**Hand-over after the visit to the rental firm**

They hire plant to councils, parks and verge contractors and want a battery-powered, remotely controlled, tracked hedge trimmer. Their customers now cut roadside hedges from ladders. Hirers are barely trained: they knock machines against posts, leave them in the rain and never grease them. The yard wants wear parts that it can change with hand tools.

What they need:

- Cut a hedge face up to 3.8 m high, and 2.6 m out from the machine's centreline, on either side without turning round.
- Take a strip of at least 1.1 m in one pass. Up to 10 kg of branches may lie on the cutter.
- Work with the arm fully out on a 10 degree side slope.
- Drive at 4.5 km/h, and climb their 15 degree trailer ramps.
- Press on lawns with no more than 25 kPa, averaged over both tracks.
- Run for 8 hours on a 72 V battery, the class their workshop is equipped for. It must be ready again 16 hours later from a 220 V, 16 A single-phase socket.
- Weigh no more than 900 kg, for their trailers.
- Fit a trailer bed 1.25 m wide and 2.4 m long. The arm may stand over the sides.
- Stop the blades within 7 seconds when the operator hits stop or the radio link fails. The arm must not drop if a supply line is cut.

Rain, dust, clippings and rough verges are normal.

We expect to sell 150 a year. To meet the hire rate, works cost should stay below EUR 22,000, with little money tied up in tooling. How it is made, and by whom, is open.

# The design

**What the brief asks of the machine**

The worst case is the arm fully out sideways on a slope, with 10 kg of branches on the head. I estimate 125 kg beyond the elbow, branches included, and 45 kg for the mast and its cylinders. At full reach that is 125 kg x 2.5 m + 45 kg x 0.45 m, or about 3.3 kN·m at the foot of the arm. Hard hire use adds knocks, water and neglect.

**1. Standing on a lawn**

At 900 kg, 25 kPa needs 0.35 m² of ground contact. With 1,228 mm on the ground, two 150 mm tracks would give 0.37 m², with almost nothing in hand for extra mass. Two 200 mm rubber tracks give 0.49 m². They stand 1,000 mm apart between centres and measure 1,200 mm over both, 50 mm beyond the deck on each side, which still fits the trailer.

The slope sets that distance. At full reach, 333 kg·m on a machine of about 1,000 kg shifts the centre of mass 333 mm outward, and the machine tips over its wheels' outer rims. With 880 mm between centres the rims would be only 142 mm further out, and it would tip at about 14 degrees, too little for rough verges. With 1,000 mm they are 202 mm further out, which gives about 19 degrees. Welded drums carry the track drives 60 mm out from the tub, and a ring inside stiffens the tub's wall round each drum.

Each track has four road wheels on two rocking bogies. All 16 wheels are one casting, 150 mm across, with two sealed 6204 bearings each. At 2,400 wheels a year a casting pattern pays.

**2. Eight hours of energy**

Six 12.8 V, 400 Ah lithium iron phosphate modules in series hold 30.7 kWh and weigh 204 kg. Lead-acid at about 35 Wh/kg would weigh nearly 880 kg, the whole allowance. The modules lie in two layers in a welded tub between the tracks, behind the slew axis. The pump unit sits at the rear.

**3. Reaching the hedge**

A telescopic boom needs slide pads that wear and want adjusting. I choose a leaning mast and a folding boom, which turn on pins in bronze bushes. Both are 80 x 100 x 4 mm S355 tube. At the lean cylinder's lugs the mast carries about 2.7 kN·m; over 35 cm³ that is 77 MPa, without counting the doubler plate there.

Electric actuators would need a screw, motor and brake at each joint. One 2.2 kW pump serves all four powered arm movements, which suits the cost aim. Counterbalance valves bolted directly to both cylinders hold the arm if a hose fails.

**4. Axis by axis**

- **Tracks:** the ramp takes about 3.0 kN with 5% rolling resistance, or 155 N·m a side. Each 2 kW motor and 23:1 reducer gives 138 N·m continuously and 400 N·m at peak, enough for a short climb.
- **Slew:** a 10 degree slope takes 3.3 kN·m x sin 10°, or 570 N·m. The self-locking 73:1 worm drive gives 1,000 N·m. It turns 180 degrees, from side to side over the front.
- **Lean:** the 50 mm piston pushes 25.5 kN at 130 bar. At full lean its lever is 196 mm, so it gives 5.0 kN·m against 3.3. The head sits to one side of the arm, so the harder-loaded foot bush sees about 25 MPa at the 140 bar relief.
- **Elbow:** at its upper end the lever is only 75 mm, which gives 1.91 kN·m. With the mast fully leaned, the load there is about 1.85 kN·m, and a 10 degree slope with the arm downhill brings it to about 1.91. This is the tightest joint, with no margin left: its crank's lever or the cylinder's bore must grow.
- **Elbow's crank pin:** it is a solid 30 mm. At the relief pressure it bends to about 240 MPa; a 25 mm pin would reach 415 MPa.
- **Wrist:** with the branches at the head's middle, the load is about 118 N·m; with them at one end, about 150. A 46 N·m hydraulic motor would give only 135 N·m through 3:1 gears. Through 4:1 gears it gives 180 N·m, and its spring brake holds 200 N·m. With teeth of module 2 the shafts are only 85 mm apart, and the gears weigh about 0.3 kg more than a 3:1 pair of module 2.5, about 5 N·m at the elbow. The pinion's teeth bend to about 160 MPa. Two 6207 bearings carry the shaft.
- **Cutter:** a 3 kW motor gives 9.5 N·m at 3,000 rpm. Cutting load is still to be measured.

**5. Cutting a wide strip with replaceable edges**

A reciprocating bar has many teeth for hirers to bend on fence wire. A single rotor would make the head over 1.1 m in both directions. Two 612 mm rotors, 620 mm apart, cut 1,232 mm under a 1,280 mm shroud. One sits below the motor and a toothed belt drives the other. With the belt tensioned their circles do not overlap, so a jumped belt cannot make them collide. Four screwed-on spring-steel knives take the wear of cutting.

**6. Stopping**

Key switch and stop button break the supply to every valve, brake and contactor coil. When the contactor drops, a relay connects the cutter motor to a resistor, which absorbs the rotors' 7.6 kJ.

**7. Hoses and cables**

Four hoses and the cutter's leads climb the mast, and two of those hoses go on with the leads along the boom. Screwed-on sheet ducts cover them, and rubber blocks grip the leads and the two long hoses. Loops serve the slew and elbow. A coil at the wrist allows one full turn, and hard stops end the turn there. The leads unplug in the coil.

**Bought parts**

Tracks, drive motors and reducers, slewing drive, cylinders, pump, valves, battery, controllers, bearings and belt are bought. Their tooling is already paid for.

**Making at 150 a year**

- **Chassis, arm and head plates:** laser-cut, folded or rolled where needed, then welded. No special dies. S355 serves the arm and track frames, S235 most of the chassis.
- **Hood:** 1.5 mm DC01 sheet, folded and welded.
- **Frame members:** sawn box tube with mostly square ends.
- **Pins, axles and hubs:** turned. Bores that must line up are reamed after welding.
- **Wheels:** sand-cast iron, with only rims and bearing seats turned.
- **Wrist case and cover:** milled aluminium; a mould would not pay.

**Assembly and service**

1. Weld and powder-coat the frames.
2. Fit wheels, bogies and track drives. Run the idlers back, fit the tracks, then bolt up the sprockets and tension.
3. Fit the valve block, pump and slew drive.
4. Link the lower battery layer before the upper one goes in, then fit the electrics and hood.
5. Pin on the mast, boom and cylinders. Make up the hoses before closing the ducts.
6. Build the wrist and head on the bench, bolt them on, then bleed the oil and test the stops.

The belt covers slide off with the head in place. Switches and charging inlet lie under the rear lid.

**Check against the brief**

- **Height 3.8 m:** met close in, with 4.3 m at 1.3 m out and the head upright; missed at 2.6 m out, where it reaches about 3.4 m. Is more needed there? It takes a longer boom, which tips sooner.
- **Outreach 2.6 m, both sides:** met; 2.96 m to the cutting plane.
- **Strip 1.1 m:** 1,232 mm overall, but not shown in one clean pass: an 8 mm gap between the rotors may leave twigs. Swivelling the head 10 degrees just closes it on paper (620 mm x cos 10° is 611, against rotors of 612). If twigs still stand in a test, the spindles must be staggered.
- **10 kg of branches:** not shown; the elbow has no margin on the side slope, so it must be strengthened, then tested. With the branches at one end of the head, the wrist drives 180 N·m against an estimated 150.
- **Side slope 10 degrees:** to be tested; estimated to tip at about 19 degrees. Past 10 degrees a tilt sensor must stop the tracks with the arm out, and let the arm only fold in.
- **Speed 4.5 km/h:** met; 130 rpm x 648 mm is 5.1 km/h.
- **Ramp 15 degrees:** met within the drives' peak torque.
- **Ground pressure 25 kPa:** met; 9.8 kN / 0.49 m² is 20 kPa on average. With the arm fully out, the loaded track presses about 33 kPa.
- **72 V:** met; six modules in series give 76.8 V, which is that class.
- **Eight hours:** to be tested; average draw must stay below 3.8 kW.
- **Recharge in 16 hours:** met; 400 Ah / 30 A is 13.3 hours, at about 12 A from the socket before losses.
- **Mass 900 kg:** missed; about 1,000 kg. Saving it in the battery would cost three of the six modules. The 100 kg must come out of chassis plate, hood and cast wheels, nearly a third of their estimated 330 kg; with thinner plate and less ballast, strength and the tipping angle must be worked out again.
- **Trailer bed:** met; the carrier is 1.20 x 2.04 m, and with the arm to the left the head stays within that length.
- **Blade stop in 7 seconds:** to be tested; estimated at 6.
- **Arm holds if a line is cut:** met by the valves on the cylinders, set to 180 bar against about 130 from the load, and the slew's worm. The wrist's spring brake holds 200 N·m, against an estimated 150 with the branches at one end of the head; that is to be tested.
- **Wear parts with hand tools:** met for knives, and for tracks and sprockets with the chassis on stands. Bushes and wheel bearings are pressed in, so spare wheels come with bearings and axle fitted, and spare bushes with an M16 draw bolt. To push both old bushes out of a boss takes an estimated 36 kN, or 115 N·m on that bolt, which a long spanner gives. Ten grease nipples also need the yard's care; if the bushes don't last a hire without grease, which is to be tested, they must be self-lubricating.
- **Rain and dust:** to be tested; the hood's grilles are open, and the track motors, converter, valve coils, isolator, key switch and voltmeter still need a sealing class.
- **Knocks against posts:** not shown; the slew's worm cannot give way, so a hit at full reach must be worked out for worm, mast and boom.
- **Cost:** not costed; parts and hours must be priced against the EUR 22,000 before release. Plate work without special dies, one wheel casting and bought drives serve it.

One more compromise: the folded boom can bring the head against deck, hood or tracks, so the operator must keep it clear. Blades would throw metal there, so angle sensors on all four joints must stop the arm first. The tilt sensor needs them too, to know when the arm is out. Their mounts, and a way for their cables past slew, elbow and wrist, are still to be worked out.

You will not find these sensors, the stronger elbow or the saving in mass in the model that follows yet. Tipping, thrown metal, the elbow, the mass and the costing hold up its release, as does the firm's answer on height at 2.6 m.

design.py (build123d, millimetres) builds the pieces and their assembly, and ends with product, the parts list, where each made piece names the folder of its shop programs. Its other words: bodies: what moves as one, the first standing still; joins: how the copies of a body hold; joints: a tree, each at 0 in the pose drawn; stops: copies that meet at the end of a range; loops: pins that close a linkage; couples: gears, screws, belts and cables; followers: pushed along until they touch; cables: drawn only; order: each copy with the way it comes from, and how far; show: about six seconds of the product at work; pushed: stays until it is moved on; yearly: how many are made in a year; spec: the ratings, loads, sizes and flows of such a product; drives: what moves each axis; tools: tool points with their payload; unit: two parts of one bought reducer or screw. Part 1 of 5:

FILE: design.py
"""Tracked hedge trimmer: 72 V rubber-track carrier, hydraulic arm, two-rotor cutting head."""
import itertools
import math
from functools import cache

from build123d import *


# The slew axis is x = y = 0. The front is -y, the machine's left +x.
SIDES = (1, -1)
CLEAR = {3: 3.4, 4: 4.5, 5: 5.5, 6: 6.6, 8: 9, 10: 11, 12: 13.5}  # ISO 273 clearance holes
NUT_HOLE = {6: 8.75, 8: 10.5}  # for M6 clinch nuts and M8 weld nuts, which give thin plate its threads
PITCH = {3: 0.5, 4: 0.7, 5: 0.8, 6: 1, 8: 1.25, 10: 1.5, 12: 1.75, 16: 2, 20: 2.5}

# ---- Deck and tub
DECK_W, DECK_Z, DECK_T, DECK_LIP = 1100, 510, 4, 50
DECK_FRONT, DECK_REAR = -396, 315
UNDER_DECK = DECK_Z - DECK_T
NOSE_R, NOSE_ANGLE = 150, 60
WELL_FRONT, WELL_REAR, WELL_R = -340, 285, 315
WELL_COVER_W, WELL_COVER_FRONT, WELL_COVER_REAR, WELL_COVER_T = 770, -388, -110, 3
WELL_SCREWS = [(s * 368, y) for s in SIDES for y in (-372, -128)]
TUB_W, TUB_T = 638, 5  # inside
TUB_X = TUB_W / 2
TUB_FRONT, TUB_REAR, BELLY_Z, BELLY_T = -390, 1165, 140, 3
CHIN = [(TUB_FRONT, 260), (-290, BELLY_Z)]
BULKHEAD_T, BULKHEAD_Y = 4, (DECK_REAR - 4, 880)
HOSE_X, HOSE_Z, GROMMET_D = 294, 440, 36  # the pump's hoses pass the bulkheads here
HOSE_HOLES = [(s * HOSE_X, HOSE_Z) for s in SIDES]
DRAIN_D, BELLY_DRAINS, BAY_DRAIN = 16, [(0, y) for y in (-230, 560, 1015)], (-150, 1200)
BODY_W, BODY_REAR, BAY_Z = 1066, 1495, 200
RAIL, RAIL_WALL, LEG_DEPTH = 30, 2, 40
RAIL_X = (BODY_W - RAIL) / 2
STEP_Y = TUB_REAR + LEG_DEPTH
HATCH_W, HATCH_REAR = 580, 1130  # opening in the shelf over battery and drives

# ---- Running gear
GAUGE = 1000
TRACK_X = GAUGE / 2
TRACK_W, TRACK_LINKS, TRACK_T, TREAD_H, CORD_DEPTH, TRACK_SQUEEZE = 200, 50, 20, 25, 11, 0.6
WHEEL_D, WHEEL_W, WHEEL_GROOVE, WHEEL_WAIST, WHEEL_BORE, WHEEL_BLEND = 150, 70, 42, 76, 41, 5
WHEEL_Z = TREAD_H + TRACK_T + WHEEL_D / 2
WHEEL_PITCH = 247
ROAD_Y = [k * WHEEL_PITCH for k in range(4)]
BOGIE_Y, BOGIE_Z, BOGIE_SWING = [(ROAD_Y[0] + ROAD_Y[1]) / 2, (ROAD_Y[2] + ROAD_Y[3]) / 2], 205, 3
END_WHEEL_Y, UPPER_Z, CARRIER_Y, IDLER_Y = (-265, 963), 291, 315, -402
SPROCKET_Y, SPROCKET_R, SPROCKET_TEETH, SPROCKET_T, SPROCKET_TIP = 1015, 92, 9, 15, 110
SPROCKET_Z = UPPER_Z + WHEEL_D / 2 - SPROCKET_R
SPROCKET_PILOT, SPROCKET_PCD, HUB_KEY_ANGLE = 56, 82, 45  # the hub's keyway lies between two screws
BEAM_GAP, PLATE_T, BEAM_TOP, BEAM_LOW, BEAM_FRONT, BEAM_REAR = 80, 8, 261, 170, -331, 990
STRIP_T, STRIP_L, STRIP_Y = 12, 480, (-36, 645)
OUTRIGGER_Y, OUTRIGGER_Z, OUTRIGGER = (-185, 313, 865), 222, (80, 60, 5)  # in line with a cross member and the bulkheads
AXLE_D, AXLE_L, AXLE_THREAD, AXLE_COLLAR, AXLE_SLOT = 20, 172, 43, 26, 21
SLOT_L, SLOT_BACK = 60 + AXLE_SLOT, 30 + (AXLE_SLOT - AXLE_D) / 2  # an axle bears on the end of its open slot
WHEEL_BEARING, SPINDLE_BEARING, WRIST_BEARING = (20, 47, 14), (25, 52, 15), (35, 72, 17)  # 6204, 6205, 6207
SPACER_D, SEAT_GRIP, SHAFT_GRIP = 28, 0.015, 0.01  # bearing seats are M7, and k5 on shafts that turn
SPACER_FROM = AXLE_COLLAR / 2 + WHEEL_BEARING[2]
COAT_ROOM = 0.15  # on each side of a guide wheel's spacers, between the welded and coated plates; the axle nuts draw these in
FORK_T, FORK_FRONT, FORK_REAR, FORK_BOLT_Y = 8, -318, -130, (-250, -200)
IDLER_BACK, IDLER_FORWARD = 50, 20  # run back, the idler gives the track 80 mm of slack, so that its horns lift over the rims
JACK_LUG_Y, JACK_LUG_T, JACK_Z, JACK_L = FORK_REAR + IDLER_BACK + 4, 20, BEAM_TOP + 32, 120

# ---- Pins of the arm and the bogies
PIN_D, PIN_PLAY, PIN_GRIP, PIN_HEAD = 25, 0.08, 0.05, (34, 5)
CLIP_GROOVE, CLIP_T, CLIP_PLAY = 23.9, 1.2, 1  # DIN 471 for a 25 mm shaft
CRANK_PIN_D, CRANK_PIN_HEAD, CRANK_CLIP = 30, 38, (28.6, 1.5)  # the lift rod bends this pin between the boom's cheeks; DIN 471 for a 30 mm shaft
GREASE_DEPTH, ROD_SPACER_D = 46, 44
LEAD_IN, KEYWAY_DEPTH, END_WASHER = 0.6, 3.3, (50, 8)  # the hubs' keyways are DIN 6885
BOSS_D, BUSH_D, BUSH_L, BUSH_GRIP, BUSH_CLOSE = 45, 32, 30, 0.08, 0.06  # pressing closes a bush down to the pin's nominal size
CUT_PLAY, BOSS_PLAY = 0.6, 0.4  # a laser-cut hole over what passes through it, and over a turned boss that is welded in
ROCKER_GAP, LUG_GAP = 102, 32
BOSS_L = ROCKER_GAP - 1

# ---- Track drives
TRACK_RATIO = 23
REDUCER_D, REDUCER_FLANGE, REDUCER_PCD, REDUCER_NOSE, REDUCER_BACK = 130, (196, 14), 168, 49, 64
DRIVE_RING_T, DRIVE_SHAFT_D, HUB_L, HUB_D, HUB_FLANGE, HUB_PILOT_L = 15, 40, 63, 64, (108, 22), 5
DRIVE_OUT, DRIVE_DRUM, DRIVE_COLLAR = 60, (200, 210), (240, 8)  # a drum carries each drive so far out from the tub; a collar inside stiffens the wall round it
DRIVE_X = TUB_X + DRIVE_OUT
HUB_X = TRACK_X - SPROCKET_T / 2 - HUB_L
MOTOR_FLANGE, MOTOR_BOLTS, MOTOR_L, MOTOR_SHAFT = (140, 12), 112, 145, 19

# ---- Hood
HOOD_T, HOOD_R, HOOD_TOP, HOOD_FRONT, HOOD_BULGE, HOOD_FACET = 1.5, 25, 915, 303, 200, 190
HOOD_RIDGE, HOOD_KNEE, SKIRT_Z = 1242, 460, BAY_Z + RAIL
GRILLE_Y, GRILLE_Z, GRILLE_FIELD, GRILLE_GRID, GRILLE_PITCH, GRILLE_HOLE = 478, 698, 263, (3, 6), (72, 53), (56, 41)
BRACKET_X, BRACKET_W, BRACKET_LEG, BRACKET_T, BRACKET_HOLE = 440, 50, 46, 3, 30
REAR_LUG_X, REAR_LUG_T, REAR_SCREW_Z = 400, 6, SKIRT_Z + 30
STOP_BUTTON, AERIAL, AERIAL_L = (380, 630), (-510, 630), 240  # x and z on the sloping back, below and beside the lid
LID_W, LID_FRONT, LID_TOP, LID_END, LID_RISE = 980, 1100, 952, 690, 26
HINGE_X, HINGE_D, HINGE_L = 360, 12, 100
HINGE_LIP = HINGE_D / 2 + 0.5
HINGE_Y, HINGE_Z = LID_FRONT - HINGE_LIP, HOOD_TOP + HINGE_LIP
LID_OPEN, HOOD_HATCH = 60, (470, -225, -55)  # the hatch under the lid: half width, and its edges down the slope
COLLAR_H, COLLAR_OUT = 18, 4  # an upstand above and beside the hatch, which leads rain past it
LATCH_IN, LATCH_CAM, LATCH_TURN = 20, (40, 18, 4), 90  # the lid's latch stands so far inside the hatch's lower edge
STAY_X, STAY_BASE, STAY_EYE, STAY_PLATE_T, STAY_HOLE = 440, (1290, 470), (1308, 790), 3, 6.2
STAY_D, STAY_ROD_D, STAY_L, STAY_EYE_D, STAY_EYE_W, STAY_SHOULDER = 14, 8, 300, 16, 15.7, (8, 16)
WING_ANGLE = math.degrees(math.atan2(HOOD_FRONT - HOOD_BULGE, BODY_W / 2 - HOOD_R - HOOD_FACET))
BACK_SLOPE = (BODY_REAR - HOOD_RIDGE) / (HOOD_TOP - HOOD_R - HOOD_KNEE)

# ---- Battery, electrics and hydraulics
MODULE, MODULE_PITCH, MODULE_Y, MODULE_ROD = (178, 470, 225), 184, 560, 440
BATTERY_RAIL = (TUB_W, 40, 15)
BATTERY_Z = BELLY_Z + BELLY_T + BATTERY_RAIL[2]
MODULE_X = [k * MODULE_PITCH for k in (-1, 0, 1)]
ROD_SPOTS = [(x, MODULE_Y + s * MODULE_ROD / 2) for x in MODULE_X for s in SIDES]
LID_BOX_W, LID_BOX_Y, LID_BOX_H, LID_BOX_BRIM = 596, (DECK_REAR + 3, 872), 135, 32
LID_BOX_SCREWS = [(s * 312, y) for s in SIDES for y in (360, 830)]
POWER_PLATE_W, POWER_PLATE_Y, POWER_PLATE_T, PANEL_H = 650, (885, 1160), 3, 330
POWER_PLATE_SCREWS = [(s * 306, y) for s in SIDES for y in (905, 1125)]
SHELF_X = 432
CONTROLLER, CONTROLLER_SPOTS = (150, 210, 62), [(s * SHELF_X, y) for y in (450, 690) for s in SIDES]
CHARGER, CHARGER_SPOT = (150, 290, 85), (-SHELF_X, 965)
CONVERTER, CONVERTER_SPOT = (120, 110, 45), (SHELF_X, 868)
RECEIVER, RECEIVER_SPOT = (90, 60, 28), (-SHELF_X, 1160)
BOX, BOX_WALL, BOX_SPOT = (150, 200, 60), 3, (SHELF_X, 1068)
BOARD, BOARD_HOLE, BOARD_Z, PLUG_X = (110, 160, 1.6), 3.2, 10, -43
BOARD_SCREWS = [(s * 50, k * 75) for s in SIDES for k in (-1, 0, 1)]
ENTRY_Y, ENTRY_Z, ENTRY_D = sorted(s * (13 + 12 * k) for s in SIDES for k in range(5)), 38, 8
MANAGER, MANAGER_SPOT = (170, 110, 40), (-185, 1040)
FUSE, FUSE_SPOT = (50, 130, 35), (-40, 1000)
CONTACTOR, CONTACTOR_SPOT = (70, 90, 70), (65, 1000)
BUS, BUS_SPOT = (90, 170, 30), (180, 1010)
FUSE_BLOCK, FUSE_BLOCK_SPOT = (70, 80, 30), (40, 1090)
BRAKE_RELAY, BRAKE_RELAY_SPOT, RESISTOR, RESISTOR_SPOT = (80, 110, 70), (200, 620), (200, 110, 40), (0, 620)  # x and z on the switch panel
PLATE_EARTH, SHELF_EARTH = (-215, 1112), (-342, 1150)
PANEL_Z, PANEL_X = 770, {"isolator": 0, "key": 130, "meter": 210, "inlet": -170}
PANEL_HOLE, ISOLATOR_HOLE, ISOLATOR_SCREWS, INLET_HOLE, INLET_SCREWS = 22.4, 34, 62, (33, 26), 44
PUMP_SPOT, PUMP_FEET, PUMP_AXIS = (0, 1325), (90, 200), 110
VALVE, VALVE_Z, VALVE_SCREWS, VALVE_PITCH = (250, 70, 70), 400, 226, 48
HOSE_D, CORE_D, LOOM_PITCH, WRAP_PITCH = 12, 7, 13, 20  # DN6 hose; a single core of 10 mm2
CLIP_BORE, CLIP_WALL, CLIP_LEGS, CLIP_REACH, CLIP_SCREW = 45, 2.8, 2, 32, (178, 492)  # holds the loom to the tub wall, below its loop for the slew

# ---- Slew and foot
SLEW_PLATE_L, SLEW_PLATE_T, SLEW_Z, CROSS_MEMBER = 410, 12, 300, (40, 60, 3)
SLEW_RATIO, SLEW_H, RING_D, RING_PCD, SLEW_PCD, WORM_D, WORM_Z, WORM_L = 73, 88, 260, 230, 326, 40, 42, 260
WORM_Y = -(RING_D + WORM_D + 1) / 2
SLEW_BOLT_ANGLES = [k * 36 - 18 for k in range(7)]  # clear of the worm
STOP_X, STOP_L, STOP_TENON, TAB_W = 192, 72, (40, 9), 36
FOOT_PLATE_D, FOOT_PLATE_T = 310, 12
FOOT_Z = SLEW_Z + SLEW_H + FOOT_PLATE_T
FOOT_PIN_Z, FOOT_TOP, FOOT_RIB_X = 660, 715, (-30, 54)
LEAN_BASE = (-114, 441)
ORBITAL_D, ORBITAL_L, ORBITAL_BOLTS, ORBITAL_FLANGE, ORBITAL_SHAFT = 64, 125, 80, 12, 16  # the two-bolt flange and shaft of the OMM family
SLEW_ORBITAL = dict(pilot=(63, 2), nose=2, shaft=30, braked=False)
WRIST_ORBITAL = dict(pilot=(40, 4), nose=24, shaft=58, braked=True)
WRIST_BRAKE_L, BRAKE_DISCS, RELEASE_ANGLE = 50, (48, 16), -120  # the brake on the wrist motor's tail, its pack of discs, and the side of its release pipe
ORBITAL_KEYWAY = (5, 10.3)
PINION_SHOULDER, PINION_PLAY, PINION_TAP = (22, 4.5), 0.03, 16  # the wrist motor's shaft: the shoulder that the pinion bears on, its slip fit, and the M6 in its end

# ---- Mast: x and z from the foot pin
ARM_TUBE = (80, 100, 4)  # deep, wide, wall
MAST_HEEL, MAST_TOP = -45, 1400
WELD_LAND, THRUST_WASHER = 4.5, (26, 44, 1.5)  # the foot boss stands out of the tube by more than its 3 mm fillets; ISO 6525 washers run on its ends
FOOT_BOSS_L = ARM_TUBE[1] + 2 * WELD_LAND
FOOT_GAP = FOOT_BOSS_L + 2 * THRUST_WASHER[2] + 1
ELBOW, HEAD_R, HEAD_KNEE, MAST_CAP_T = (-22, 1497), 35, 1461, 3
LUG_X, LEAN_LUG_Z, LIFT_LUG_Z, LUG_R = -82, 530, 762, 27
DOUBLER_W, DOUBLER_T, DOUBLER_LAP = 88, 8, 70  # a plate under both pairs of lugs takes their pull to the tube's side walls
DUCT_T, DUCT_H, DUCT_LAP, DUCT_SLANT, DUCT_SCREW = 1.5, 34, 22, 36, 13
CLAMP_T, CLAMP_INSET, CLAMP_SQUEEZE = 12, 70, 0.5  # rubber blocks that grip the loom at the ends of the ducts
MAST_DUCT, BOOM_DUCT = (198, 1392), (240, 1325)
FLOW_VALVE, FLOW_VALVE_X, FLOW_VALVE_Z, FLOW_VALVE_SCREWS = (54, 35, 160), 37, 846, 110
LOOM_X = (ARM_TUBE[0] + DUCT_H - DUCT_T) / 2  # the middle of the ducts
ELBOW_FITTING_D, VALVE_INLETS = 16, [(54, 36, FLOW_VALVE_Z - 25), (54, 19, FLOW_VALVE_Z + 25)]  # where the flow valve's elbows turn down inside the duct
BARREL_D, BORE_D, EYE_WALL, EYE_W, EYE_NECK = 60, 50, 10.5, 31, 42
HOLD_VALVE, HOLD_VALVE_Z, HOLD_VALVE_SCREWS = (44, 30, 70), 92, (28, 54)  # flanged on each barrel
LEAN_CYLINDER = dict(rod=30, barrel=450, closed=650, stroke=100)
LIFT_CYLINDER = dict(rod=28, barrel=512, closed=598, stroke=300)

# ---- Boom: sizes run along it and square to it from the elbow pin
BOOM_RISE = 43.5  # above the level
BOOM_AXIS, BOOM_START, BOOM_END, BOOM_MITRE = 145, 14, 1359, 24
CRANK = (175, 45)
SLEEVE, SLEEVE_PLATE_T, SLEEVE_END, WRIST_FLANGE_T = (120, 100, 4), 6, 1613, 12
WRIST = (1730, 160)
SLEEVE_INLETS, SLEEVE_INLET_D, SLEEVE_OUTLET, SLEEVE_OUTLET_D = [(42.5, y) for y in (0, 32)], 26, (26, 1570), 44  # each passes a hose's crimped end
CASE_BACK = WRIST[0] - SLEEVE_END - WRIST_FLANGE_T

# ---- Wrist gearbox: x toward the elbow, y up from the boom
GEAR_MODULE, PINION_TEETH, GEAR_TEETH, GEAR_W, PINION_ANGLE, BACKLASH = 2, 17, 68, 28, 40, 0.2
GEAR_CENTRES = GEAR_MODULE * (PINION_TEETH + GEAR_TEETH) / 2
PINION_AT = (GEAR_CENTRES * math.cos(math.radians(PINION_ANGLE)), GEAR_CENTRES * math.sin(math.radians(PINION_ANGLE)))
CASE_W, CASE_FRONT, CASE_LOW, CASE_HIGH, CASE_COVER_T = 68, -82, -88, 104, 28
CASE_BOLTS = [(y, z) for y in (-75, 91) for z in (-18, 18)]
CASE_SCREWS = [(-58, -62), (-58, 66), (14, 90), (90, -12), (62, -70)]
CASE_DOWELS = [(-26, 84), (88, -44)]
DOWEL_SLOT, DOWEL_PILOT = (8, 12), 5  # the cover takes the first dowel in a reamed hole, and the second in a slot, so long and deep, that points at the first
DOWEL_LINE = math.degrees(math.atan2(CASE_DOWELS[0][1] - CASE_DOWELS[1][1], CASE_DOWELS[0][0] - CASE_DOWELS[1][0]))
PINION_WASHER, PINION_BOLT_ROOM = (24, 3), (32, 10)  # the pinion's end washer, and the recess in the case's floor where it turns with its bolt
CASE_TAP, FLANGE_TAP, DOWEL, SHAFT_ROOM = 20, 22, (6, 20), (62, 8)
GEAR_ROOM, PINION_ROOM = GEAR_MODULE * (GEAR_TEETH + 2) + 7.5, GEAR_MODULE * (PINION_TEETH + 2) + 6.5
WRIST_SEAT, GEAR_BORE = WRIST_BEARING[1] - SEAT_GRIP, WRIST_BEARING[0] + 0.04  # the gear slides over the rear bearing's seat
GEAR_HUB_D, GEAR_HUB_L, WRIST_SHAFT_D, WRIST_SEAL = 46, 32, 50, (50, 65, 8)
WRIST_RANGE, STOP_PIN, STOP_PIN_R, STOP_PIN_WALL = 180, (10, 36), 48, 2  # a pin in the gear meets a loose ring, which gives way by its own tab's width and then stops: one full turn
STOP_RING, STOP_GROOVE, STOP_NOTCH_R, STOP_NOTCH_W, STOP_ROOT = (108, 131.4, 8), (84, 132, 7), 70, 12, 4
STOP_TAB_W = STOP_NOTCH_W - CUT_PLAY
STOP_COLLAR = (124, 0.8)  # under the gear, inside its teeth: it keeps the stop ring in its groove, with so much play
STOP_SWING = round(math.degrees(math.asin((STOP_PIN[0] + STOP_TAB_W) / 2 / STOP_PIN_R)), 2)
STUB, STUB_FROM, STUB_HUB_L, STUB_COPE, STUB_BOLT_Z, STUB_BOLT_HOLE, WRIST_SHAFT_END = (60, 60, 5), 70, 120, 16, 156, 12.2, 175
STUB_BORE, STUB_KEY, STUB_KEY_Z = 40, (12, 8, 63), 106  # the key carries the torque, the bolt keeps the stub on
POST_Z, POST_D, POST_TOP, SWIVEL_D, SWIVEL_TAP = 520, 70, 32, 30, 24
SWIVEL_FLANGE, SWIVEL_PCD, SWIVEL_RANGE = (136, 8), 108, 10  # so far, the shroud's corner passes 12 mm clear of the boom at any angle of the wrist

# ---- Head: x along it, y forward, z up from the wrist axis, with the post at x = y = 0
HEAD_MID, SPINDLE_PITCH, SHROUD_L = 102, 620, 1280
SPINDLE_X = (HEAD_MID - SPINDLE_PITCH / 2, HEAD_MID + SPINDLE_PITCH / 2)
BLADE_ANGLE = (152, 50)
SHROUD_Z, SHROUD_T, SHROUD_FRONT, SHROUD_EAR, SHROUD_CREASE, SHROUD_REAR, SHROUD_LOW = -194, 2.5, 90, 100, -120, (-332, -243), -312
GUARD_T, GUARD_TIP, GUARD_R = 3, 272, 54
COVER_X, COVER_SEAM, COVER_W, COVER_Z, COVER_T = (-446, 638), 5, 162, -94, 2
COVER_SCREW_X, COVER_SCREW_Z = (-414, -25, 35, 610), -162
CHANNEL_T, CHANNEL_H = 3, 50
CHANNEL_W = COVER_W - 2 * COVER_T - 0.6
BRIDGE_T, BRIDGE_BOLTS, BRIDGE_HOLE, COVER_GAP = 10, 132, 128, 0.8
POST_PLATE_L, POST_PLATE_T, POST_TENON = 160, 12, 24
RISER_H, RISER_L, RISER_R, CUTTER_FLANGE_T, CUTTER_D, CUTTER_H, CUTTER_PILOT = 32, 170, 4, 36, 156, 149, 110
HOUSING_SCREW_PITCH, HOUSING_H, HOUSING_BORE, HOUSING_FLANGE, SPINDLE_HOLE = (44, 100), 74, 45, (132, 14), 44
HEAD_DOWEL, HOUSING_DOWELS, RISER_DOWELS = (8, 20), [(s * 54, 0) for s in SIDES], [(s * 66, s * 40) for s in SIDES]  # one jig reams all four after welding: they put the motor on its spindle's axis
BELT_IN, BELT_OUT = 20, 3  # the idle spindle slides in so far to take the belt over the pulleys' flanges, and out to tension it
SLIDE, SLIDE_HEEL_X, SLIDE_HEEL_W, BELT_JACK_Z, BELT_JACK_L, BELT_LUG_T = (72, 120, 3), -56, 48, 15, 50, 8
SPINDLE_TOP, SPINDLE_KEY, KEY_TOP, BLADE_Z, BLADE_BOLTS, BLADE_PILOT = -116, (8, 7, 63), -119, -288, 54, 20
PULLEY_TEETH, BELT_PITCH, BELT_W, PULLEY_Z = 30, 8, 20, -184  # HTD 8M
BAR, KNIFE, KNIFE_OUT, KNIFE_BEVEL, KNIFE_SCREW_PITCH = (604, 64, 5), (210, 42, 5), 18, 25, 45  # the knives' circles stay 8 mm apart, whatever the belt does


def polar(r, angle, centre=(0, 0)):
    return centre[0] + r * math.cos(math.radians(angle)), centre[1] + r * math.sin(math.radians(angle))


def ring(pcd, count, start=0):
    return [polar(pcd / 2, start + k * 360 / count) for k in range(count)]


def corners(w, h, centre=(0, 0)):
    return [(centre[0] + i * w / 2, centre[1] + j * h / 2) for i in SIDES for j in SIDES]


def upward(edges):
    face = Face(Wire(edges))
    return face if face.normal_at().Z > 0 else -face


def outline(*points):
    """A flat face through corners (x, y) or (x, y, radius)."""
    turns = []
    for k, point in enumerate(points):
        p, before, after = (Vector(q[0], q[1]) for q in (point, points[k - 1], points[(k + 1) % len(points)]))
        a, b, r = (before - p).normalized(), (after - p).normalized(), point[2] if len(point) > 2 else 0
        half = math.acos(max(-1, min(1, a.dot(b)))) / 2
        turns.append((p + a * r / math.tan(half), p + (a + b).normalized() * (r / math.sin(half) - r), p + b * r / math.tan(half)) if r else (p, None, p))
    return joined(turns)


def joined(turns):
    edges = []
    for k, (start, middle, end) in enumerate(turns):
        if middle is not None:
            edges.append(Edge.make_three_point_arc(start, middle, end))
        if (turns[(k + 1) % len(turns)][0] - end).length > 1e-6:
            edges.append(Edge.make_line(end, turns[(k + 1) % len(turns)][0]))
    return upward(edges)


def wraps(circles):
    """For a band that runs anticlockwise round circles (x, y, r): the directions, from each centre, in which it arrives and leaves."""
    leaves = [math.degrees(math.atan2(b[1] - a[1], b[0] - a[0]) - math.acos((a[2] - b[2]) / math.dist(a[:2], b[:2]))) for a, b in zip(circles, [*circles[1:], circles[0]])]
    return [(leaves[k - 1], leaves[k - 1] + ((leaves[k] - leaves[k - 1]) % 360 if c[2] >= 0 else -((leaves[k - 1] - leaves[k]) % 360))) for k, c in enumerate(circles)]


def band(*circles):
    """The face inside that band; r = 0 is a corner, a negative r a hollow."""
    return joined([(Vector(polar(r, a, (x, y))), Vector(polar(r, (a + b) / 2, (x, y))) if r else None, Vector(polar(r, b, (x, y)))) for (x, y, r), (a, b) in zip(circles, wraps(circles))])


def folded(path, t, r=None):
    """The section of a sheet of thickness t that lies to the left of path, bent to the inside radius r."""
    r, points = r or t, [Vector(p) for p in path]
    ways = [(b - a).normalized() for a, b in zip(points, points[1:])]
    right, left = [], []
    for k, p in enumerate(points):
        a, b = ways[max(k - 1, 0)], ways[min(k, len(ways) - 1)]
        q, turn = p + Vector(-a.Y - b.Y, a.X + b.X) * t / (1 + a.dot(b)), a.cross(b).Z
        outer, inner = (0, 0) if abs(turn) < 1e-9 else (r + t, r) if turn > 0 else (r, r + t)
        right.append((p.X, p.Y, outer))
        left.append((q.X, q.Y, inner))
    return outline(*right, *left[::-1])


def oblong(x0, x1, y0, y1, r=0):
    return outline((x0, y0, r), (x1, y0, r), (x1, y1, r), (x0, y1, r))


def centred(w, h, r=0, at=(0, 0)):
    return oblong(at[0] - w / 2, at[0] + w / 2, at[1] - h / 2, at[1] + h / 2, r)


def discs(spots, d):
    return Sketch([Pos(*p) * Face(Wire.make_circle(d / 2)) for p in spots])


def disc(d, at=(0, 0)):
    return discs([at], d)


def half_section(*points):
    """(radius, z) corners of a piece that is turned about z."""
    return Plane.XZ * outline(*points)


def mirrored(half):
    """The corners that close a half section on the other side of z = 0."""
    return [(r, -z, *blend) for r, z, *blend in half[::-1]]


def level(z):
    return Plane.XY.offset(z)


def side_view(x):
    """A sketch plane (y, z) that faces +x."""
    return Plane.YZ.offset(x)


def front_view(y):
    """A sketch plane (x, z) that faces -y."""
    return Plane.XZ.offset(-y)


def facing(at, way, across=None):
    """A place whose z points that way."""
    return Plane(at, across or ((0, 1, 0) if abs(way[0]) > 0.5 else (1, 0, 0)), way).location


def plate(face, t, holes=(), plane=Plane.XY):
    """A flat piece, t thick above the plane, less its holes."""
    with BuildPart() as part:
        extrude(plane * face, t)
        for hole in holes:
            extrude(plane * hole, t, mode=Mode.SUBTRACT)
    return part.part


def box_section(w, h, wall):
    return Face(centred(w, h, 1.5 * wall).outer_wire(), [centred(w - 2 * wall, h - 2 * wall, wall / 2).outer_wire()])


def box_tube(section, length):
    with BuildPart() as tube:
        extrude(box_section(*section), length)
    return tube.part


def sleeve(bore, outside, length, edge=0.0):
    with BuildPart() as part:
        extrude(disc(outside), length)
        extrude(disc(bore), length, mode=Mode.SUBTRACT)
        if edge:
            chamfer(part.edges().filter_by(GeomType.CIRCLE), edge)
    return part.part


def keyway(width, reach):
    """A hub's keyway, toward +x."""
    return oblong(0, reach, -width / 2, width / 2)


def key_outline(width, length, middle=0):
    return centred(width, length, width / 2, (0, middle))


# ================================================================ Standard parts
HEX = {4: (7, 2.8, 3.2), 5: (8, 3.5, 4.7), 6: (10, 4, 5.2), 8: (13, 5.3, 6.8), 10: (16, 6.4, 8.4), 12: (18, 7.5, 10.8), 16: (24, 10, 14.8), 20: (30, 12.5, 18)}  # flats, head, nut
CAP = {3: (5.5, 2.5), 4: (7, 3), 5: (8.5, 4), 6: (10, 5), 8: (13, 6), 10: (16, 8), 12: (18, 10)}  # head, key
WASHER, LOCK_T = {8: (8.4, 16, 1.6), 10: (10.5, 20, 2), 12: (13, 24, 2.5)}, 2.5  # bore, outside, thickness


def hexagon(flats):
    return outline(*ring(flats / math.cos(math.radians(30)), 6))


@cache
def hex_bolt(d, length):  # ISO 4017
    with BuildPart() as bolt:
        extrude(hexagon(HEX[d][0]), HEX[d][1])
        extrude(disc(d), -length)
    return bolt.part


@cache
def cap_screw(d, length):  # ISO 4762
    with BuildPart() as screw:
        extrude(disc(CAP[d][0]), d)
        extrude(disc(d), -length)
        extrude(level(d) * hexagon(CAP[d][1]), -0.55 * d, mode=Mode.SUBTRACT)
    return screw.part


@cache
def button_screw(d, length):  # ISO 7380
    r, h = {4: (3.8, 2.2), 6: (5.25, 3.3)}[d]
    with BuildPart() as screw:
        revolve(half_section((0, -length), (d / 2, -length), (d / 2, 0), (r, 0), (r, 0.15 * h), (0.75 * r, 0.75 * h), (0.45 * r, h), (0, h)), Axis.Z)
        extrude(level(h) * hexagon(0.6 * d), -0.6 * h, mode=Mode.SUBTRACT)
    return screw.part


SUNK_HEAD = 2.24  # times the thread's diameter


@cache
def countersunk_screw(d, length):  # ISO 10642
    r = SUNK_HEAD * d / 2
    with BuildPart() as screw:
        revolve(half_section((0, -length), (d / 2, -length), (d / 2, d / 2 - r), (r, 0), (0, 0)), Axis.Z)
        extrude(hexagon(CAP[d][1] - 1), -0.37 * d, mode=Mode.SUBTRACT)
    return screw.part


@cache
def dowel(d, length):  # ISO 2338
    with BuildPart() as part:
        extrude(disc(d), length)
        chamfer(part.edges().filter_by(GeomType.CIRCLE), 0.1 * d)
    return part.part


@cache
def nut(d, nylon=False):  # ISO 4032, ISO 10511
    flats, _, h = HEX[d]
    with BuildPart() as part:
        extrude(hexagon(flats), h)
        if nylon:
            top = h + max(0.3 * d, 1.8)
            revolve(half_section((0, h), (0.47 * flats, h), (0.4 * flats, top), (0, top)), Axis.Z)
        extrude(disc(d), 2 * d, mode=Mode.SUBTRACT)
    return part.part


@cache
def washer(d):  # ISO 7089
    return sleeve(*WASHER[d])


@cache
def lock_washer(d):  # a wedge-locking pair, DIN 25201
    return sleeve(*{6: (6.5, 13.5), 10: (10.7, 16.6), 12: (13, 19.5)}[d], LOCK_T)


def make_clinch_nut():  # M6
    with BuildPart() as part:
        revolve(half_section((3, -0.9), (NUT_HOLE[6] / 2, -0.9), (NUT_HOLE[6] / 2, 0), (5.5, 0), (5.5, 4), (3, 4)), Axis.Z)
    return part.part


def make_weld_nut():  # DIN 929 M8
    with BuildPart() as part:
        extrude(hexagon(14), 6.5)
        extrude(disc(NUT_HOLE[8]), -0.9)
        extrude(disc(8), 6.5, both=True, mode=Mode.SUBTRACT)
    return part.part


def make_shoulder_screw():  # ISO 7379, 8 x 16 with M6; z = 0 is the shoulder's end
    r, length = STAY_SHOULDER[0] / 2 - 0.02, STAY_SHOULDER[1]
    with BuildPart() as screw:
        revolve(half_section((0, -11), (3, -11), (3, 0), (r, 0), (r, length), (6.5, length), (6.5, length + 5.5), (0, length + 5.5)), Axis.Z)
        extrude(level(length + 5.5) * hexagon(4), -3.3, mode=Mode.SUBTRACT)
    return screw.part


@cache
def inner_ring(bore, outside, width):
    return sleeve(bore, bore + 0.32 * (outside - bore), width, LEAD_IN)


@cache
def outer_ring(bore, outside, width):
    """With the balls and both seals."""
    r, lip, rim = (bore + 0.32 * (outside - bore)) / 2 + 0.05, 0.3, 0.42 * outside
    with BuildPart() as part:
        revolve(half_section((r, lip), (rim, lip), (rim, 0), (outside / 2, 0, 1), (outside / 2, width, 1), (rim, width), (rim, width - lip), (r, width - lip)), Axis.Z)
    return part.part


@cache
def circlip(groove, t):  # DIN 471
    with BuildPart() as clip:
        extrude(disc(groove + 5, (0, 0.6)), t)
        extrude(centred(12, 5, 1, (0, -groove / 2 - 1.6)), t)
        for cut in (disc(groove), oblong(-2, 2, -groove, 0), discs([(s * 4, -groove / 2 - 1.8) for s in SIDES], 2)):
            extrude(cut, t, mode=Mode.SUBTRACT)
    return clip.part


@cache
def parallel_key(width, height, length):  # DIN 6885 A; it lies along z and stands up along x
    return plate(key_outline(width, length), height, plane=side_view(0))


def make_grease_nipple():  # DIN 71412 A, M6
    with BuildPart() as nipple:
        revolve(half_section((0, -5.5), (3, -5.5), (3, 3), (2.2, 5), (3.2, 7.5), (2, 10), (0, 10)), Axis.Z)
        extrude(hexagon(7), 3)
    return nipple.part


def tapped(d, spots, z0, z1, plane=Plane.XY):
    return [{"male": False, "d": d, "pitch": PITCH[d], "from": list(plane.from_local_coords((*p, z0))), "to": list(plane.from_local_coords((*p, z1)))} for p in spots]


def threaded(d, pitch, z0, z1, male=True):
    return [{"male": male, "d": d, "pitch": pitch, "from": [0, 0, z0], "to": [0, 0, z1]}]


# ================================================================ Chassis
def feet(size, spot=(0, 0)):
    """The two screw holes of a boxed unit, in its end flanges."""
    return [(spot[0], spot[1] + s * (size[1] / 2 - 7)) for s in SIDES]


def four_feet(size, spot=(0, 0)):
    return corners(size[0] - 24, size[1] - 14, spot)


def wing(side):
    """The hood's front at its bracket: z points out of the hood, y up."""
    y = HOOD_BULGE + (BRACKET_X - HOOD_FACET) * math.tan(math.radians(WING_ANGLE))
    return Pos(side * BRACKET_X, y, DECK_Z) * Rot(0, 0, side * WING_ANGLE) * Rot(90, 0, 0)


BRACKET_FEET = [tuple((wing(s) * Pos(0, 0, BRACKET_HOLE)).position)[:2] for s in SIDES]
BOX_FEET = (BOX[0], BOX[1] + 30)
SHELF_SCREWS = [*[p for spot in CONTROLLER_SPOTS for p in four_feet(CONTROLLER, spot)], *four_feet(CHARGER, CHARGER_SPOT), *feet(CONVERTER, CONVERTER_SPOT), *feet(RECEIVER, RECEIVER_SPOT), *feet(BOX_FEET, BOX_SPOT)]
SWITCHGEAR_SCREWS = [*feet(MANAGER, MANAGER_SPOT), *feet(FUSE, FUSE_SPOT), *feet(CONTACTOR, CONTACTOR_SPOT), *feet(BUS, BUS_SPOT), *feet(FUSE_BLOCK, FUSE_BLOCK_SPOT)]
BRAKE_SCREWS = [*feet(BRAKE_RELAY, BRAKE_RELAY_SPOT), *four_feet(RESISTOR, RESISTOR_SPOT)]
SHELF_NUTS, POWER_NUTS = [*SHELF_SCREWS, *LID_BOX_SCREWS, *POWER_PLATE_SCREWS, SHELF_EARTH], [*SWITCHGEAR_SCREWS, PLATE_EARTH]
SLEW_BOLTS = [polar(SLEW_PCD / 2, a) for a in SLEW_BOLT_ANGLES]
STOP_SPOTS = [(s * STOP_X, -(TAB_W + STOP_L) / 2) for s in SIDES]
REDUCER_BOLTS = ring(REDUCER_PCD, 4)
SPROCKET_AT = (SPROCKET_Y, SPROCKET_Z)


def make_tub_wall():
    edge = outline((TUB_FRONT, UNDER_DECK), *[(*p, 2 * BELLY_T) for p in CHIN], (TUB_REAR, BELLY_Z, 2 * BELLY_T), (TUB_REAR, UNDER_DECK))
    return plate(edge, TUB_T, [disc(DRIVE_DRUM[0], SPROCKET_AT), disc(NUT_HOLE[6], CLIP_SCREW)], side_view(-TUB_T / 2))


def make_belly():
    with BuildPart() as belly:
        extrude(side_view(-TUB_X) * folded([(TUB_FRONT, UNDER_DECK), *CHIN, (TUB_REAR, BELLY_Z), (TUB_REAR, BAY_Z + 40)], BELLY_T), TUB_W)
        extrude(level(BELLY_Z) * discs(BELLY_DRAINS, DRAIN_D), BELLY_T, mode=Mode.SUBTRACT)
    return belly.part


def make_bulkhead():
    holes = [discs(HOSE_HOLES, GROMMET_D), discs([(s * VALVE_SCREWS / 2, VALVE_Z) for s in SIDES], NUT_HOLE[8])]
    return plate(oblong(-TUB_X, TUB_X, BELLY_Z + BELLY_T, UNDER_DECK), BULKHEAD_T, holes, front_view(BULKHEAD_T))


def make_slew_plate():
    return plate(centred(TUB_W, SLEW_PLATE_L), SLEW_PLATE_T, [disc(200), discs(SLEW_BOLTS, 12), *[centred(SLEW_PLATE_T + CUT_PLAY, STOP_TENON[0] + CUT_PLAY, 0, spot) for spot in STOP_SPOTS]])


def make_cross_member():
    return box_tube(CROSS_MEMBER, TUB_W)


def make_slew_stop():  # its tenon is welded into the slew plate
    y, h, (w, deep) = STOP_L / 2, SLEW_H + FOOT_PLATE_T, STOP_TENON
    edge = outline((-y, 0), (-w / 2, 0), (-w / 2, -deep), (w / 2, -deep), (w / 2, 0), (y, 0), (y, h), (y - 20, h, 4), (-y, 14, 4))
    return plate(edge, SLEW_PLATE_T, plane=side_view(-SLEW_PLATE_T / 2))


def make_battery_rail():
    return plate(centred(*BATTERY_RAIL[:2]), BATTERY_RAIL[2], [discs([(x, 0) for x in MODULE_X], 10)])


def make_drive_ring():
    return plate(disc(sum(DRIVE_DRUM) / 2), DRIVE_RING_T, [disc(REDUCER_D + CUT_PLAY), discs(REDUCER_BOLTS, 10)])


def make_drive_drum():  # rolled from strip; the reducer's flange lies inside it, against the drive ring
    return sleeve(*DRIVE_DRUM, DRIVE_OUT - TUB_T)


def make_drive_collar():
    return sleeve(DRIVE_DRUM[0], *DRIVE_COLLAR)


def make_deck():
    x, low = DECK_W / 2, DECK_Z - DECK_LIP
    with BuildPart() as deck:
        extrude(front_view(DECK_REAR) * folded([(x, low), (x, DECK_Z), (-x, DECK_Z), (-x, low)], DECK_T), DECK_REAR - DECK_FRONT)
        for hole in (oblong(-TUB_X, TUB_X, WELL_FRONT, WELL_REAR, 20), discs(WELL_SCREWS, NUT_HOLE[6]), discs(BRACKET_FEET, NUT_HOLE[8])):
            extrude(level(UNDER_DECK) * hole, DECK_T, mode=Mode.SUBTRACT)
    return deck.part


def nose_arc(r):
    return [Vector(polar(r, 90 + a, (DECK_FRONT, DECK_Z - NOSE_R))) for a in (0, NOSE_ANGLE / 2, NOSE_ANGLE)]


def make_nose():
    with BuildPart() as nose:
        extrude(side_view(0) * joined([nose_arc(NOSE_R), nose_arc(NOSE_R - DECK_T)[::-1]]), DECK_W / 2 - DECK_T, both=True)
    return nose.part


def make_nose_cheek():
    heel = Vector(DECK_FRONT, DECK_Z - DECK_LIP)
    return plate(joined([nose_arc(NOSE_R), (heel, None, heel)]), DECK_T, plane=side_view(-DECK_T / 2))


def make_well_cover():
    x = WELL_COVER_W / 2
    with BuildPart() as cover:
        with BuildSketch():
            add(oblong(-x, x, WELL_COVER_FRONT, WELL_COVER_REAR, 6))
            Circle(WELL_R, mode=Mode.SUBTRACT)
            with Locations(*WELL_SCREWS):
                Circle(CLEAR[6] / 2, mode=Mode.SUBTRACT)
        extrude(amount=WELL_COVER_T)
    return cover.part


def make_shelf():  # carries the hood and the electrics
    x, hatch = BODY_W / 2, HATCH_W / 2
    edge = outline((-x, DECK_REAR), (-hatch, DECK_REAR), (-hatch, HATCH_REAR, 20), (hatch, HATCH_REAR, 20), (hatch, DECK_REAR), (x, DECK_REAR), (x, STEP_Y), (-x, STEP_Y))
    return plate(edge, DECK_T, [discs(SHELF_NUTS, NUT_HOLE[6])])


def make_side_rail():
    return box_tube((RAIL, RAIL, RAIL_WALL), TUB_REAR - DECK_REAR)


def make_leg():
    return box_tube((RAIL, LEG_DEPTH, RAIL_WALL), UNDER_DECK - BAY_Z)


def make_skirt_rail():
    return box_tube((RAIL, RAIL, RAIL_WALL), BODY_REAR - STEP_Y)


def make_rear_rail():
    return box_tube((RAIL, RAIL, RAIL_WALL), BODY_W - 2 * RAIL)


def make_bay_floor():  # mudguard and floor of the pump bay
    with BuildPart() as floor:
        extrude(side_view(0) * folded([(TUB_REAR, UNDER_DECK), (TUB_REAR, BAY_Z), (BODY_REAR - RAIL, BAY_Z)], DECK_T), BODY_W / 2 - RAIL, both=True)
        extrude(front_view(TUB_REAR + DECK_T) * discs(HOSE_HOLES, GROMMET_D), DECK_T, mode=Mode.SUBTRACT)
        for hole in (discs(corners(*PUMP_FEET, PUMP_SPOT), CLEAR[8]), disc(DRAIN_D, BAY_DRAIN)):
            extrude(level(BAY_Z) * hole, DECK_T, mode=Mode.SUBTRACT)
    return floor.part


def make_rear_lug():
    h = REAR_SCREW_Z - SKIRT_Z
    return plate(outline((-20, 0), (20, 0), (20, h + 18, 10), (-20, h + 18, 10)), REAR_LUG_T, [disc(NUT_HOLE[8], (0, h))])


# ================================================================ Running gear
BUMP_Z = BOGIE_Z + SPACER_D / 2 + polar(math.hypot(WHEEL_PITCH / 2, BOGIE_Z - WHEEL_Z), BOGIE_SWING - math.degrees(math.atan2(BOGIE_Z - WHEEL_Z, WHEEL_PITCH / 2)))[1]


def track_plate(scallop):
    """A side of the track beam: open slots take the end wheels and the carrier roller, and tabs stop the bogies."""
    front, rear, low, ear = *END_WHEEL_Y, WHEEL_Z - 26, UPPER_Z + 24
    tabs = [p for y in ROAD_Y for p in ((y - 34, BEAM_LOW, 8), (y - 16, BUMP_Z, 4), (y + 16, BUMP_Z, 4), (y + 34, BEAM_LOW, 8))]
    edge = outline((BEAM_FRONT, BEAM_TOP, 5), (BEAM_FRONT + 14, 150, 30), (front - 28, low, 10), (front + 30, low, 10), (front + 62, BEAM_LOW, 30), *tabs,
                   (rear - 62, BEAM_LOW, 30), (rear - 30, low, 10), (BEAM_REAR, low, 10), (BEAM_REAR, BEAM_TOP, 5),
                   (CARRIER_Y + 42, BEAM_TOP, 6), (CARRIER_Y + 26, ear, 6), (CARRIER_Y - 26, ear, 6), (CARRIER_Y - 42, BEAM_TOP, 6))
    slots = [centred(AXLE_SLOT, SLOT_L, AXLE_SLOT / 2, spot) for spot in (*[(y, WHEEL_Z - SLOT_BACK) for y in END_WHEEL_Y], (CARRIER_Y, UPPER_Z + SLOT_BACK))]
    holes = [*slots, discs([(y, BOGIE_Z) for y in BOGIE_Y], BOSS_D + BOSS_PLAY), *([disc(REDUCER_D + 14, SPROCKET_AT)] if scallop else [])]
    return plate(edge, PLATE_T, holes, side_view(-PLATE_T / 2))


def make_outer_track_plate():
    return track_plate(False)


def make_inner_track_plate():  # cut back round the reducer
    return track_plate(True)


def make_front_beam_strip():
    return plate(centred(BEAM_GAP, STRIP_L), STRIP_T, [discs([(0, y - STRIP_Y[0]) for y in FORK_BOLT_Y], 12)])


def make_rear_beam_strip():
    return plate(centred(BEAM_GAP, STRIP_L), STRIP_T)


def make_outrigger():
    return box_tube(OUTRIGGER, TRACK_X - BEAM_GAP / 2 - PLATE_T - TUB_X - TUB_T)


def make_jack_lug():
    h = JACK_Z - BEAM_TOP
    return plate(outline((-28, 0), (28, 0), (28, h + 22, 12), (-28, h + 22, 12)), JACK_LUG_T, [disc(16, (0, h))])


def make_fork_base():  # slides on the beam; the jack screw pushes its heel
    with BuildPart() as base:
        extrude(side_view(0) * folded([(FORK_FRONT, BEAM_TOP), (FORK_REAR, BEAM_TOP), (FORK_REAR, JACK_Z + 20)], FORK_T, 15), BEAM_GAP / 2, both=True)
        front, rear = FORK_BOLT_Y[0] - IDLER_BACK, FORK_BOLT_Y[1] + IDLER_FORWARD
        extrude(level(BEAM_TOP) * key_outline(CLEAR[12], rear - front + CLEAR[12], (front + rear) / 2), FORK_T, mode=Mode.SUBTRACT)
    return base.part


def make_fork_arm():
    nose, top = IDLER_Y - 26, 2 * UPPER_Z - BEAM_TOP
    edge = outline((nose, BEAM_TOP, 10), (FORK_REAR, BEAM_TOP), (FORK_REAR, JACK_Z + 20), (FORK_FRONT, top), (nose, top, 10))
    return plate(edge, FORK_T, [centred(SLOT_L, AXLE_SLOT, AXLE_SLOT / 2, (IDLER_Y - SLOT_BACK, UPPER_Z))], side_view(-FORK_T / 2))


def make_rocker():
    y, z = WHEEL_PITCH / 2, WHEEL_Z - BOGIE_Z
    edge = band((y, z, 24), (0, 0, 30), (-y, z, 24), (0, -128, -82))
    return plate(edge, PLATE_T, [disc(PIN_D), discs([(s * y, z) for s in SIDES], AXLE_SLOT)], side_view(-PLATE_T / 2))


WHEEL_DISH = [(WHEEL_D / 2 - r, WHEEL_W / 2 - z, blend) for r, z, blend in ((24, 7, 3), (21, 4, 0), (12, 4, 3), (9, 0, 0))]


def make_wheel():
    """A casting whose two rims ride either side of the track's guide horns."""
    r, z, seat, waist, gap = WHEEL_D / 2, WHEEL_W / 2, (WHEEL_BEARING[1] - SEAT_GRIP) / 2, WHEEL_WAIST / 2, WHEEL_GROOVE / 2
    half = [(WHEEL_BORE / 2, AXLE_COLLAR / 2), (seat, AXLE_COLLAR / 2), (seat, SPACER_FROM), (seat + 1, SPACER_FROM + 1), *WHEEL_DISH, (r - 2, z), (r, z - 2), (r, gap), (waist, gap, WHEEL_BLEND)]
    with BuildPart() as wheel:
        revolve(half_section(*half, *mirrored(half)), Axis.Z)
    return wheel.part


def make_axle():  # M20 at both ends
    r, z, collar = AXLE_D / 2, AXLE_L / 2, AXLE_COLLAR / 2
    half = [(0, z), (r - 2, z), (r, z - 2), (r, collar), (collar, collar)]
    with BuildPart() as axle:
        revolve(half_section(*half, *mirrored(half)), Axis.Z)
    return axle.part


def make_short_spacer():
    return sleeve(20.5, SPACER_D, BEAM_GAP / 2 - SPACER_FROM - COAT_ROOM, 0.5)


def make_long_spacer():
    return sleeve(20.5, SPACER_D, ROCKER_GAP / 2 - SPACER_FROM)


def make_pivot_boss():  # welded from inside, between the track plates
    return sleeve(BUSH_D, BOSS_D, BOSS_L, 0.5)


def make_pivot_bush():
    return sleeve(PIN_D + BUSH_CLOSE, BUSH_D + BUSH_GRIP, BUSH_L, 0.5)

def pin(grip, d=PIN_D, head_d=PIN_HEAD[0], circlip_=(CLIP_GROOVE, CLIP_T), greased=True):
    """Its head bears on z = 0, and the seat under it is pressed into the first lug. Grease goes in at the head and out at the side."""
    r, seat, head, groove, clip = (d - PIN_PLAY) / 2, (d + PIN_GRIP) / 2, head_d / 2, circlip_[0] / 2, -grip - CLIP_PLAY
    grease, beyond = min(grip / 2, GREASE_DEPTH), clip - circlip_[1] - 0.1
    with BuildPart() as part:
        revolve(half_section((0, PIN_HEAD[1]), (head - 1, PIN_HEAD[1]), (head, PIN_HEAD[1] - 1), (head, 0), (seat, 0), (seat, 1 - PLATE_T), (r, -PLATE_T), (r, clip),
                             (groove, clip), (groove, beyond), (r, beyond), (r, clip - 4.5), (r - 1, clip - 5.5), (0, clip - 5.5)), Axis.Z)
        if greased:
            extrude(level(PIN_HEAD[1]) * disc(6), -8, mode=Mode.SUBTRACT)
            revolve(half_section((0, 0), (2.5, 0), (2.5, -grease - 3), (0, -grease - 4.5)), Axis.Z, mode=Mode.SUBTRACT)
            extrude(side_view(0) * disc(3, (0, -grease)), d, mode=Mode.SUBTRACT)
    return part.part


PIVOT_GRIP, FOOT_GRIP, ELBOW_GRIP, LUG_GRIP = (gap + 2 * PLATE_T for gap in (ROCKER_GAP, FOOT_GAP, ARM_TUBE[1], LUG_GAP))


def make_pivot_pin():
    return pin(PIVOT_GRIP)


def make_foot_pin():
    return pin(FOOT_GRIP)


def make_elbow_pin():
    return pin(ELBOW_GRIP)


def make_crank_pin():  # solid, with no hole to crack from: the rod's eye has the grease nipple
    return pin(ELBOW_GRIP, CRANK_PIN_D, CRANK_PIN_HEAD, CRANK_CLIP, greased=False)


def make_cylinder_pin():
    return pin(LUG_GRIP)


def make_sprocket():
    step = 360 / SPROCKET_TEETH
    flank = [(SPROCKET_R, -11, 3), (SPROCKET_TIP, -3.5, 4), (SPROCKET_TIP, 3.5, 4), (SPROCKET_R, 11, 3)]
    with BuildPart() as sprocket:
        with BuildSketch():
            add(outline(*[(*polar(r, k * step + a), round_) for k in range(SPROCKET_TEETH) for r, a, round_ in flank]))
            Circle((SPROCKET_PILOT + CUT_PLAY) / 2, mode=Mode.SUBTRACT)
            with PolarLocations(SPROCKET_PCD / 2, 4):
                Circle(CLEAR[12] / 2, mode=Mode.SUBTRACT)
        extrude(amount=SPROCKET_T)
    return sprocket.part


def make_sprocket_hub():
    bore, barrel, r, pilot, back, end = DRIVE_SHAFT_D / 2, HUB_D / 2, HUB_FLANGE[0] / 2, SPROCKET_PILOT / 2, HUB_L - HUB_FLANGE[1], HUB_L + HUB_PILOT_L
    with BuildPart() as hub:
        revolve(half_section((bore, 1), (bore + 1, 0), (barrel - 1, 0), (barrel, 1), (barrel, back - 2), (barrel + 2, back), (r - 1, back), (r, back + 1), (r, HUB_L - 1), (r - 1, HUB_L),
                             (pilot, HUB_L), (pilot, end - 1), (pilot - 1, end), (bore, end)), Axis.Z)
        extrude(keyway(DRIVE_KEY[0], bore + KEYWAY_DEPTH), end, mode=Mode.SUBTRACT)
        extrude(level(back) * discs(ring(SPROCKET_PCD, 4, HUB_KEY_ANGLE), 12), HUB_FLANGE[1], mode=Mode.SUBTRACT)
    return hub.part


def make_end_washer():  # holds a hub or the post on its shaft
    return plate(disc(END_WASHER[0]), END_WASHER[1], [disc(CLEAR[12])])


TRACK_WHEELS = [(*SPROCKET_AT, SPROCKET_R), (IDLER_Y, UPPER_Z, WHEEL_D / 2), (END_WHEEL_Y[0], WHEEL_Z, WHEEL_D / 2), (END_WHEEL_Y[1], WHEEL_Z, WHEEL_D / 2)]


def loop_legs(wheels):
    """Arcs and runs of a belt's pitch line: (length, wheel, angle at its start, run or not)."""
    legs, angles = [], wraps(wheels)
    for k, (wheel, (start, end)) in enumerate(zip(wheels, angles)):
        ahead = wheels[(k + 1) % len(wheels)]
        legs += [(math.radians(end - start) * wheel[2], wheel, start, False), (math.dist(polar(wheel[2], end, wheel), polar(ahead[2], end, ahead)), wheel, end, True)]
    return legs


def on_loop(legs, s, out):
    """The point s along the pitch line, and so far outside it."""
    s %= sum(leg[0] for leg in legs)
    for length, wheel, angle, run in legs:
        if s <= length:
            return polar(s, angle + 90, polar(wheel[2] + out, angle, wheel)) if run else polar(wheel[2] + out, angle + math.degrees(s / wheel[2]), wheel)
        s -= length


def make_track():
    """Rubber track 200 x 72 x 50: chevron tread, sprocket windows between steel cores, two rows of guide horns."""
    legs = loop_legs([(y, z, r + CORD_DEPTH) for y, z, r in TRACK_WHEELS])
    pitch, face = sum(leg[0] for leg in legs) / TRACK_LINKS, TRACK_T - CORD_DEPTH
    first = math.radians(-legs[0][2] % 360) * legs[0][1][2]

    def block(*sections):
        return Solid.make_loft([Wire.make_polygon([(x, *on_loop(legs, s + ds, out)) for ds, out in shape]) for x, s, shape in sections], ruled=True)

    lug = [(-19, face - 4), (19, face - 4), (9, face + TREAD_H), (-9, face + TREAD_H)]
    window = [(-22, -CORD_DEPTH - 4), (22, -CORD_DEPTH - 4), (14, face + 1), (-14, face + 1)]
    horn = [(-15, 3 - CORD_DEPTH), (15, 3 - CORD_DEPTH), (7, -CORD_DEPTH - 20), (-7, -CORD_DEPTH - 20)]
    links = [first + k * pitch for k in range(TRACK_LINKS)]
    with BuildPart() as track:
        extrude(side_view(0) * band(*[(y, z, r + TRACK_T) for y, z, r in TRACK_WHEELS]), TRACK_W / 2, both=True)
        extrude(side_view(0) * band(*[(y, z, r - TRACK_SQUEEZE) for y, z, r in TRACK_WHEELS]), TRACK_W / 2, both=True, mode=Mode.SUBTRACT)
        add([block((-9.5, s, window), (9.5, s, window)) for s in links], mode=Mode.SUBTRACT)
        add([block(*[(side * x, s + side * pitch / 4 - back, lug) for x, back in ((10, 0), (40, 22), (70, 38), (TRACK_W / 2 - 1, 44))]) for s in links for side in SIDES])
        add([block((side * 11, s + pitch / 2, horn), (side * 20, s + pitch / 2, horn)) for s in links for side in SIDES])
    return track.part


# Track drive
OUTPUT_END = HUB_X + HUB_L + HUB_PILOT_L - 1 - DRIVE_X
DRIVE_KEY = (12, 8, 63)
DRIVE_KEY_Z, CARRIER_END, OUTPUT_COLLAR = OUTPUT_END - 2 - DRIVE_KEY[2] / 2, REDUCER_NOSE - 13, 52
MOTOR_BOX, BRAKE = 74, (112, 42)


def make_reducer_housing():
    with BuildPart() as housing:
        extrude(level(-REDUCER_BACK) * disc(REDUCER_D), REDUCER_BACK + REDUCER_NOSE)
        extrude(disc(REDUCER_FLANGE[0]), -REDUCER_FLANGE[1])
        extrude(level(-REDUCER_BACK) * centred(MOTOR_FLANGE[0], MOTOR_FLANGE[0], 12), 16)
        revolve(half_section((0, -REDUCER_BACK), (18.05, -REDUCER_BACK), (18.05, -36.1), (24, -36.1), (24, -20), (45.05, -20), (45.05, CARRIER_END), (OUTPUT_COLLAR / 2 + 0.05, CARRIER_END), (OUTPUT_COLLAR / 2 + 0.05, REDUCER_NOSE), (0, REDUCER_NOSE)), Axis.Z, mode=Mode.SUBTRACT)
        extrude(discs(REDUCER_BOLTS, CLEAR[10]), -REDUCER_FLANGE[1], mode=Mode.SUBTRACT)
        extrude(level(-REDUCER_BACK) * discs(corners(MOTOR_BOLTS, MOTOR_BOLTS), 8), 16, mode=Mode.SUBTRACT)
    return housing.part


def make_reducer_output():
    r, collar, shoulder = DRIVE_SHAFT_D / 2 - 0.01, OUTPUT_COLLAR / 2, HUB_X - DRIVE_X
    with BuildPart() as output:
        revolve(half_section((0, -19.9), (45, -19.9), (45, CARRIER_END - 0.1), (collar, CARRIER_END - 0.1), (collar, shoulder), (r, shoulder), (r, OUTPUT_END - 1), (r - 1, OUTPUT_END), (6, OUTPUT_END), (6, OUTPUT_END - 30), (0, OUTPUT_END - 30)), Axis.Z)
        extrude(side_view(DRIVE_SHAFT_D / 2 - 5) * key_outline(DRIVE_KEY[0], DRIVE_KEY[2], DRIVE_KEY_Z), 6, mode=Mode.SUBTRACT)
    return output.part


def make_reducer_input():
    with BuildPart() as sun:
        extrude(level(2 - REDUCER_BACK) * disc(36), REDUCER_BACK - 22.2)
        extrude(level(-36) * disc(46), 15.8)
        for cut in (disc(MOTOR_SHAFT), keyway(6, 12.3)):
            extrude(level(-REDUCER_BACK) * cut, 38, mode=Mode.SUBTRACT)
    return sun.part


def fins(d, count, depth, width):
    return Sketch([Rot(0, 0, k * 360 / count) * centred(2 * depth, width, 0, (d / 2, 0)) for k in range(count)])
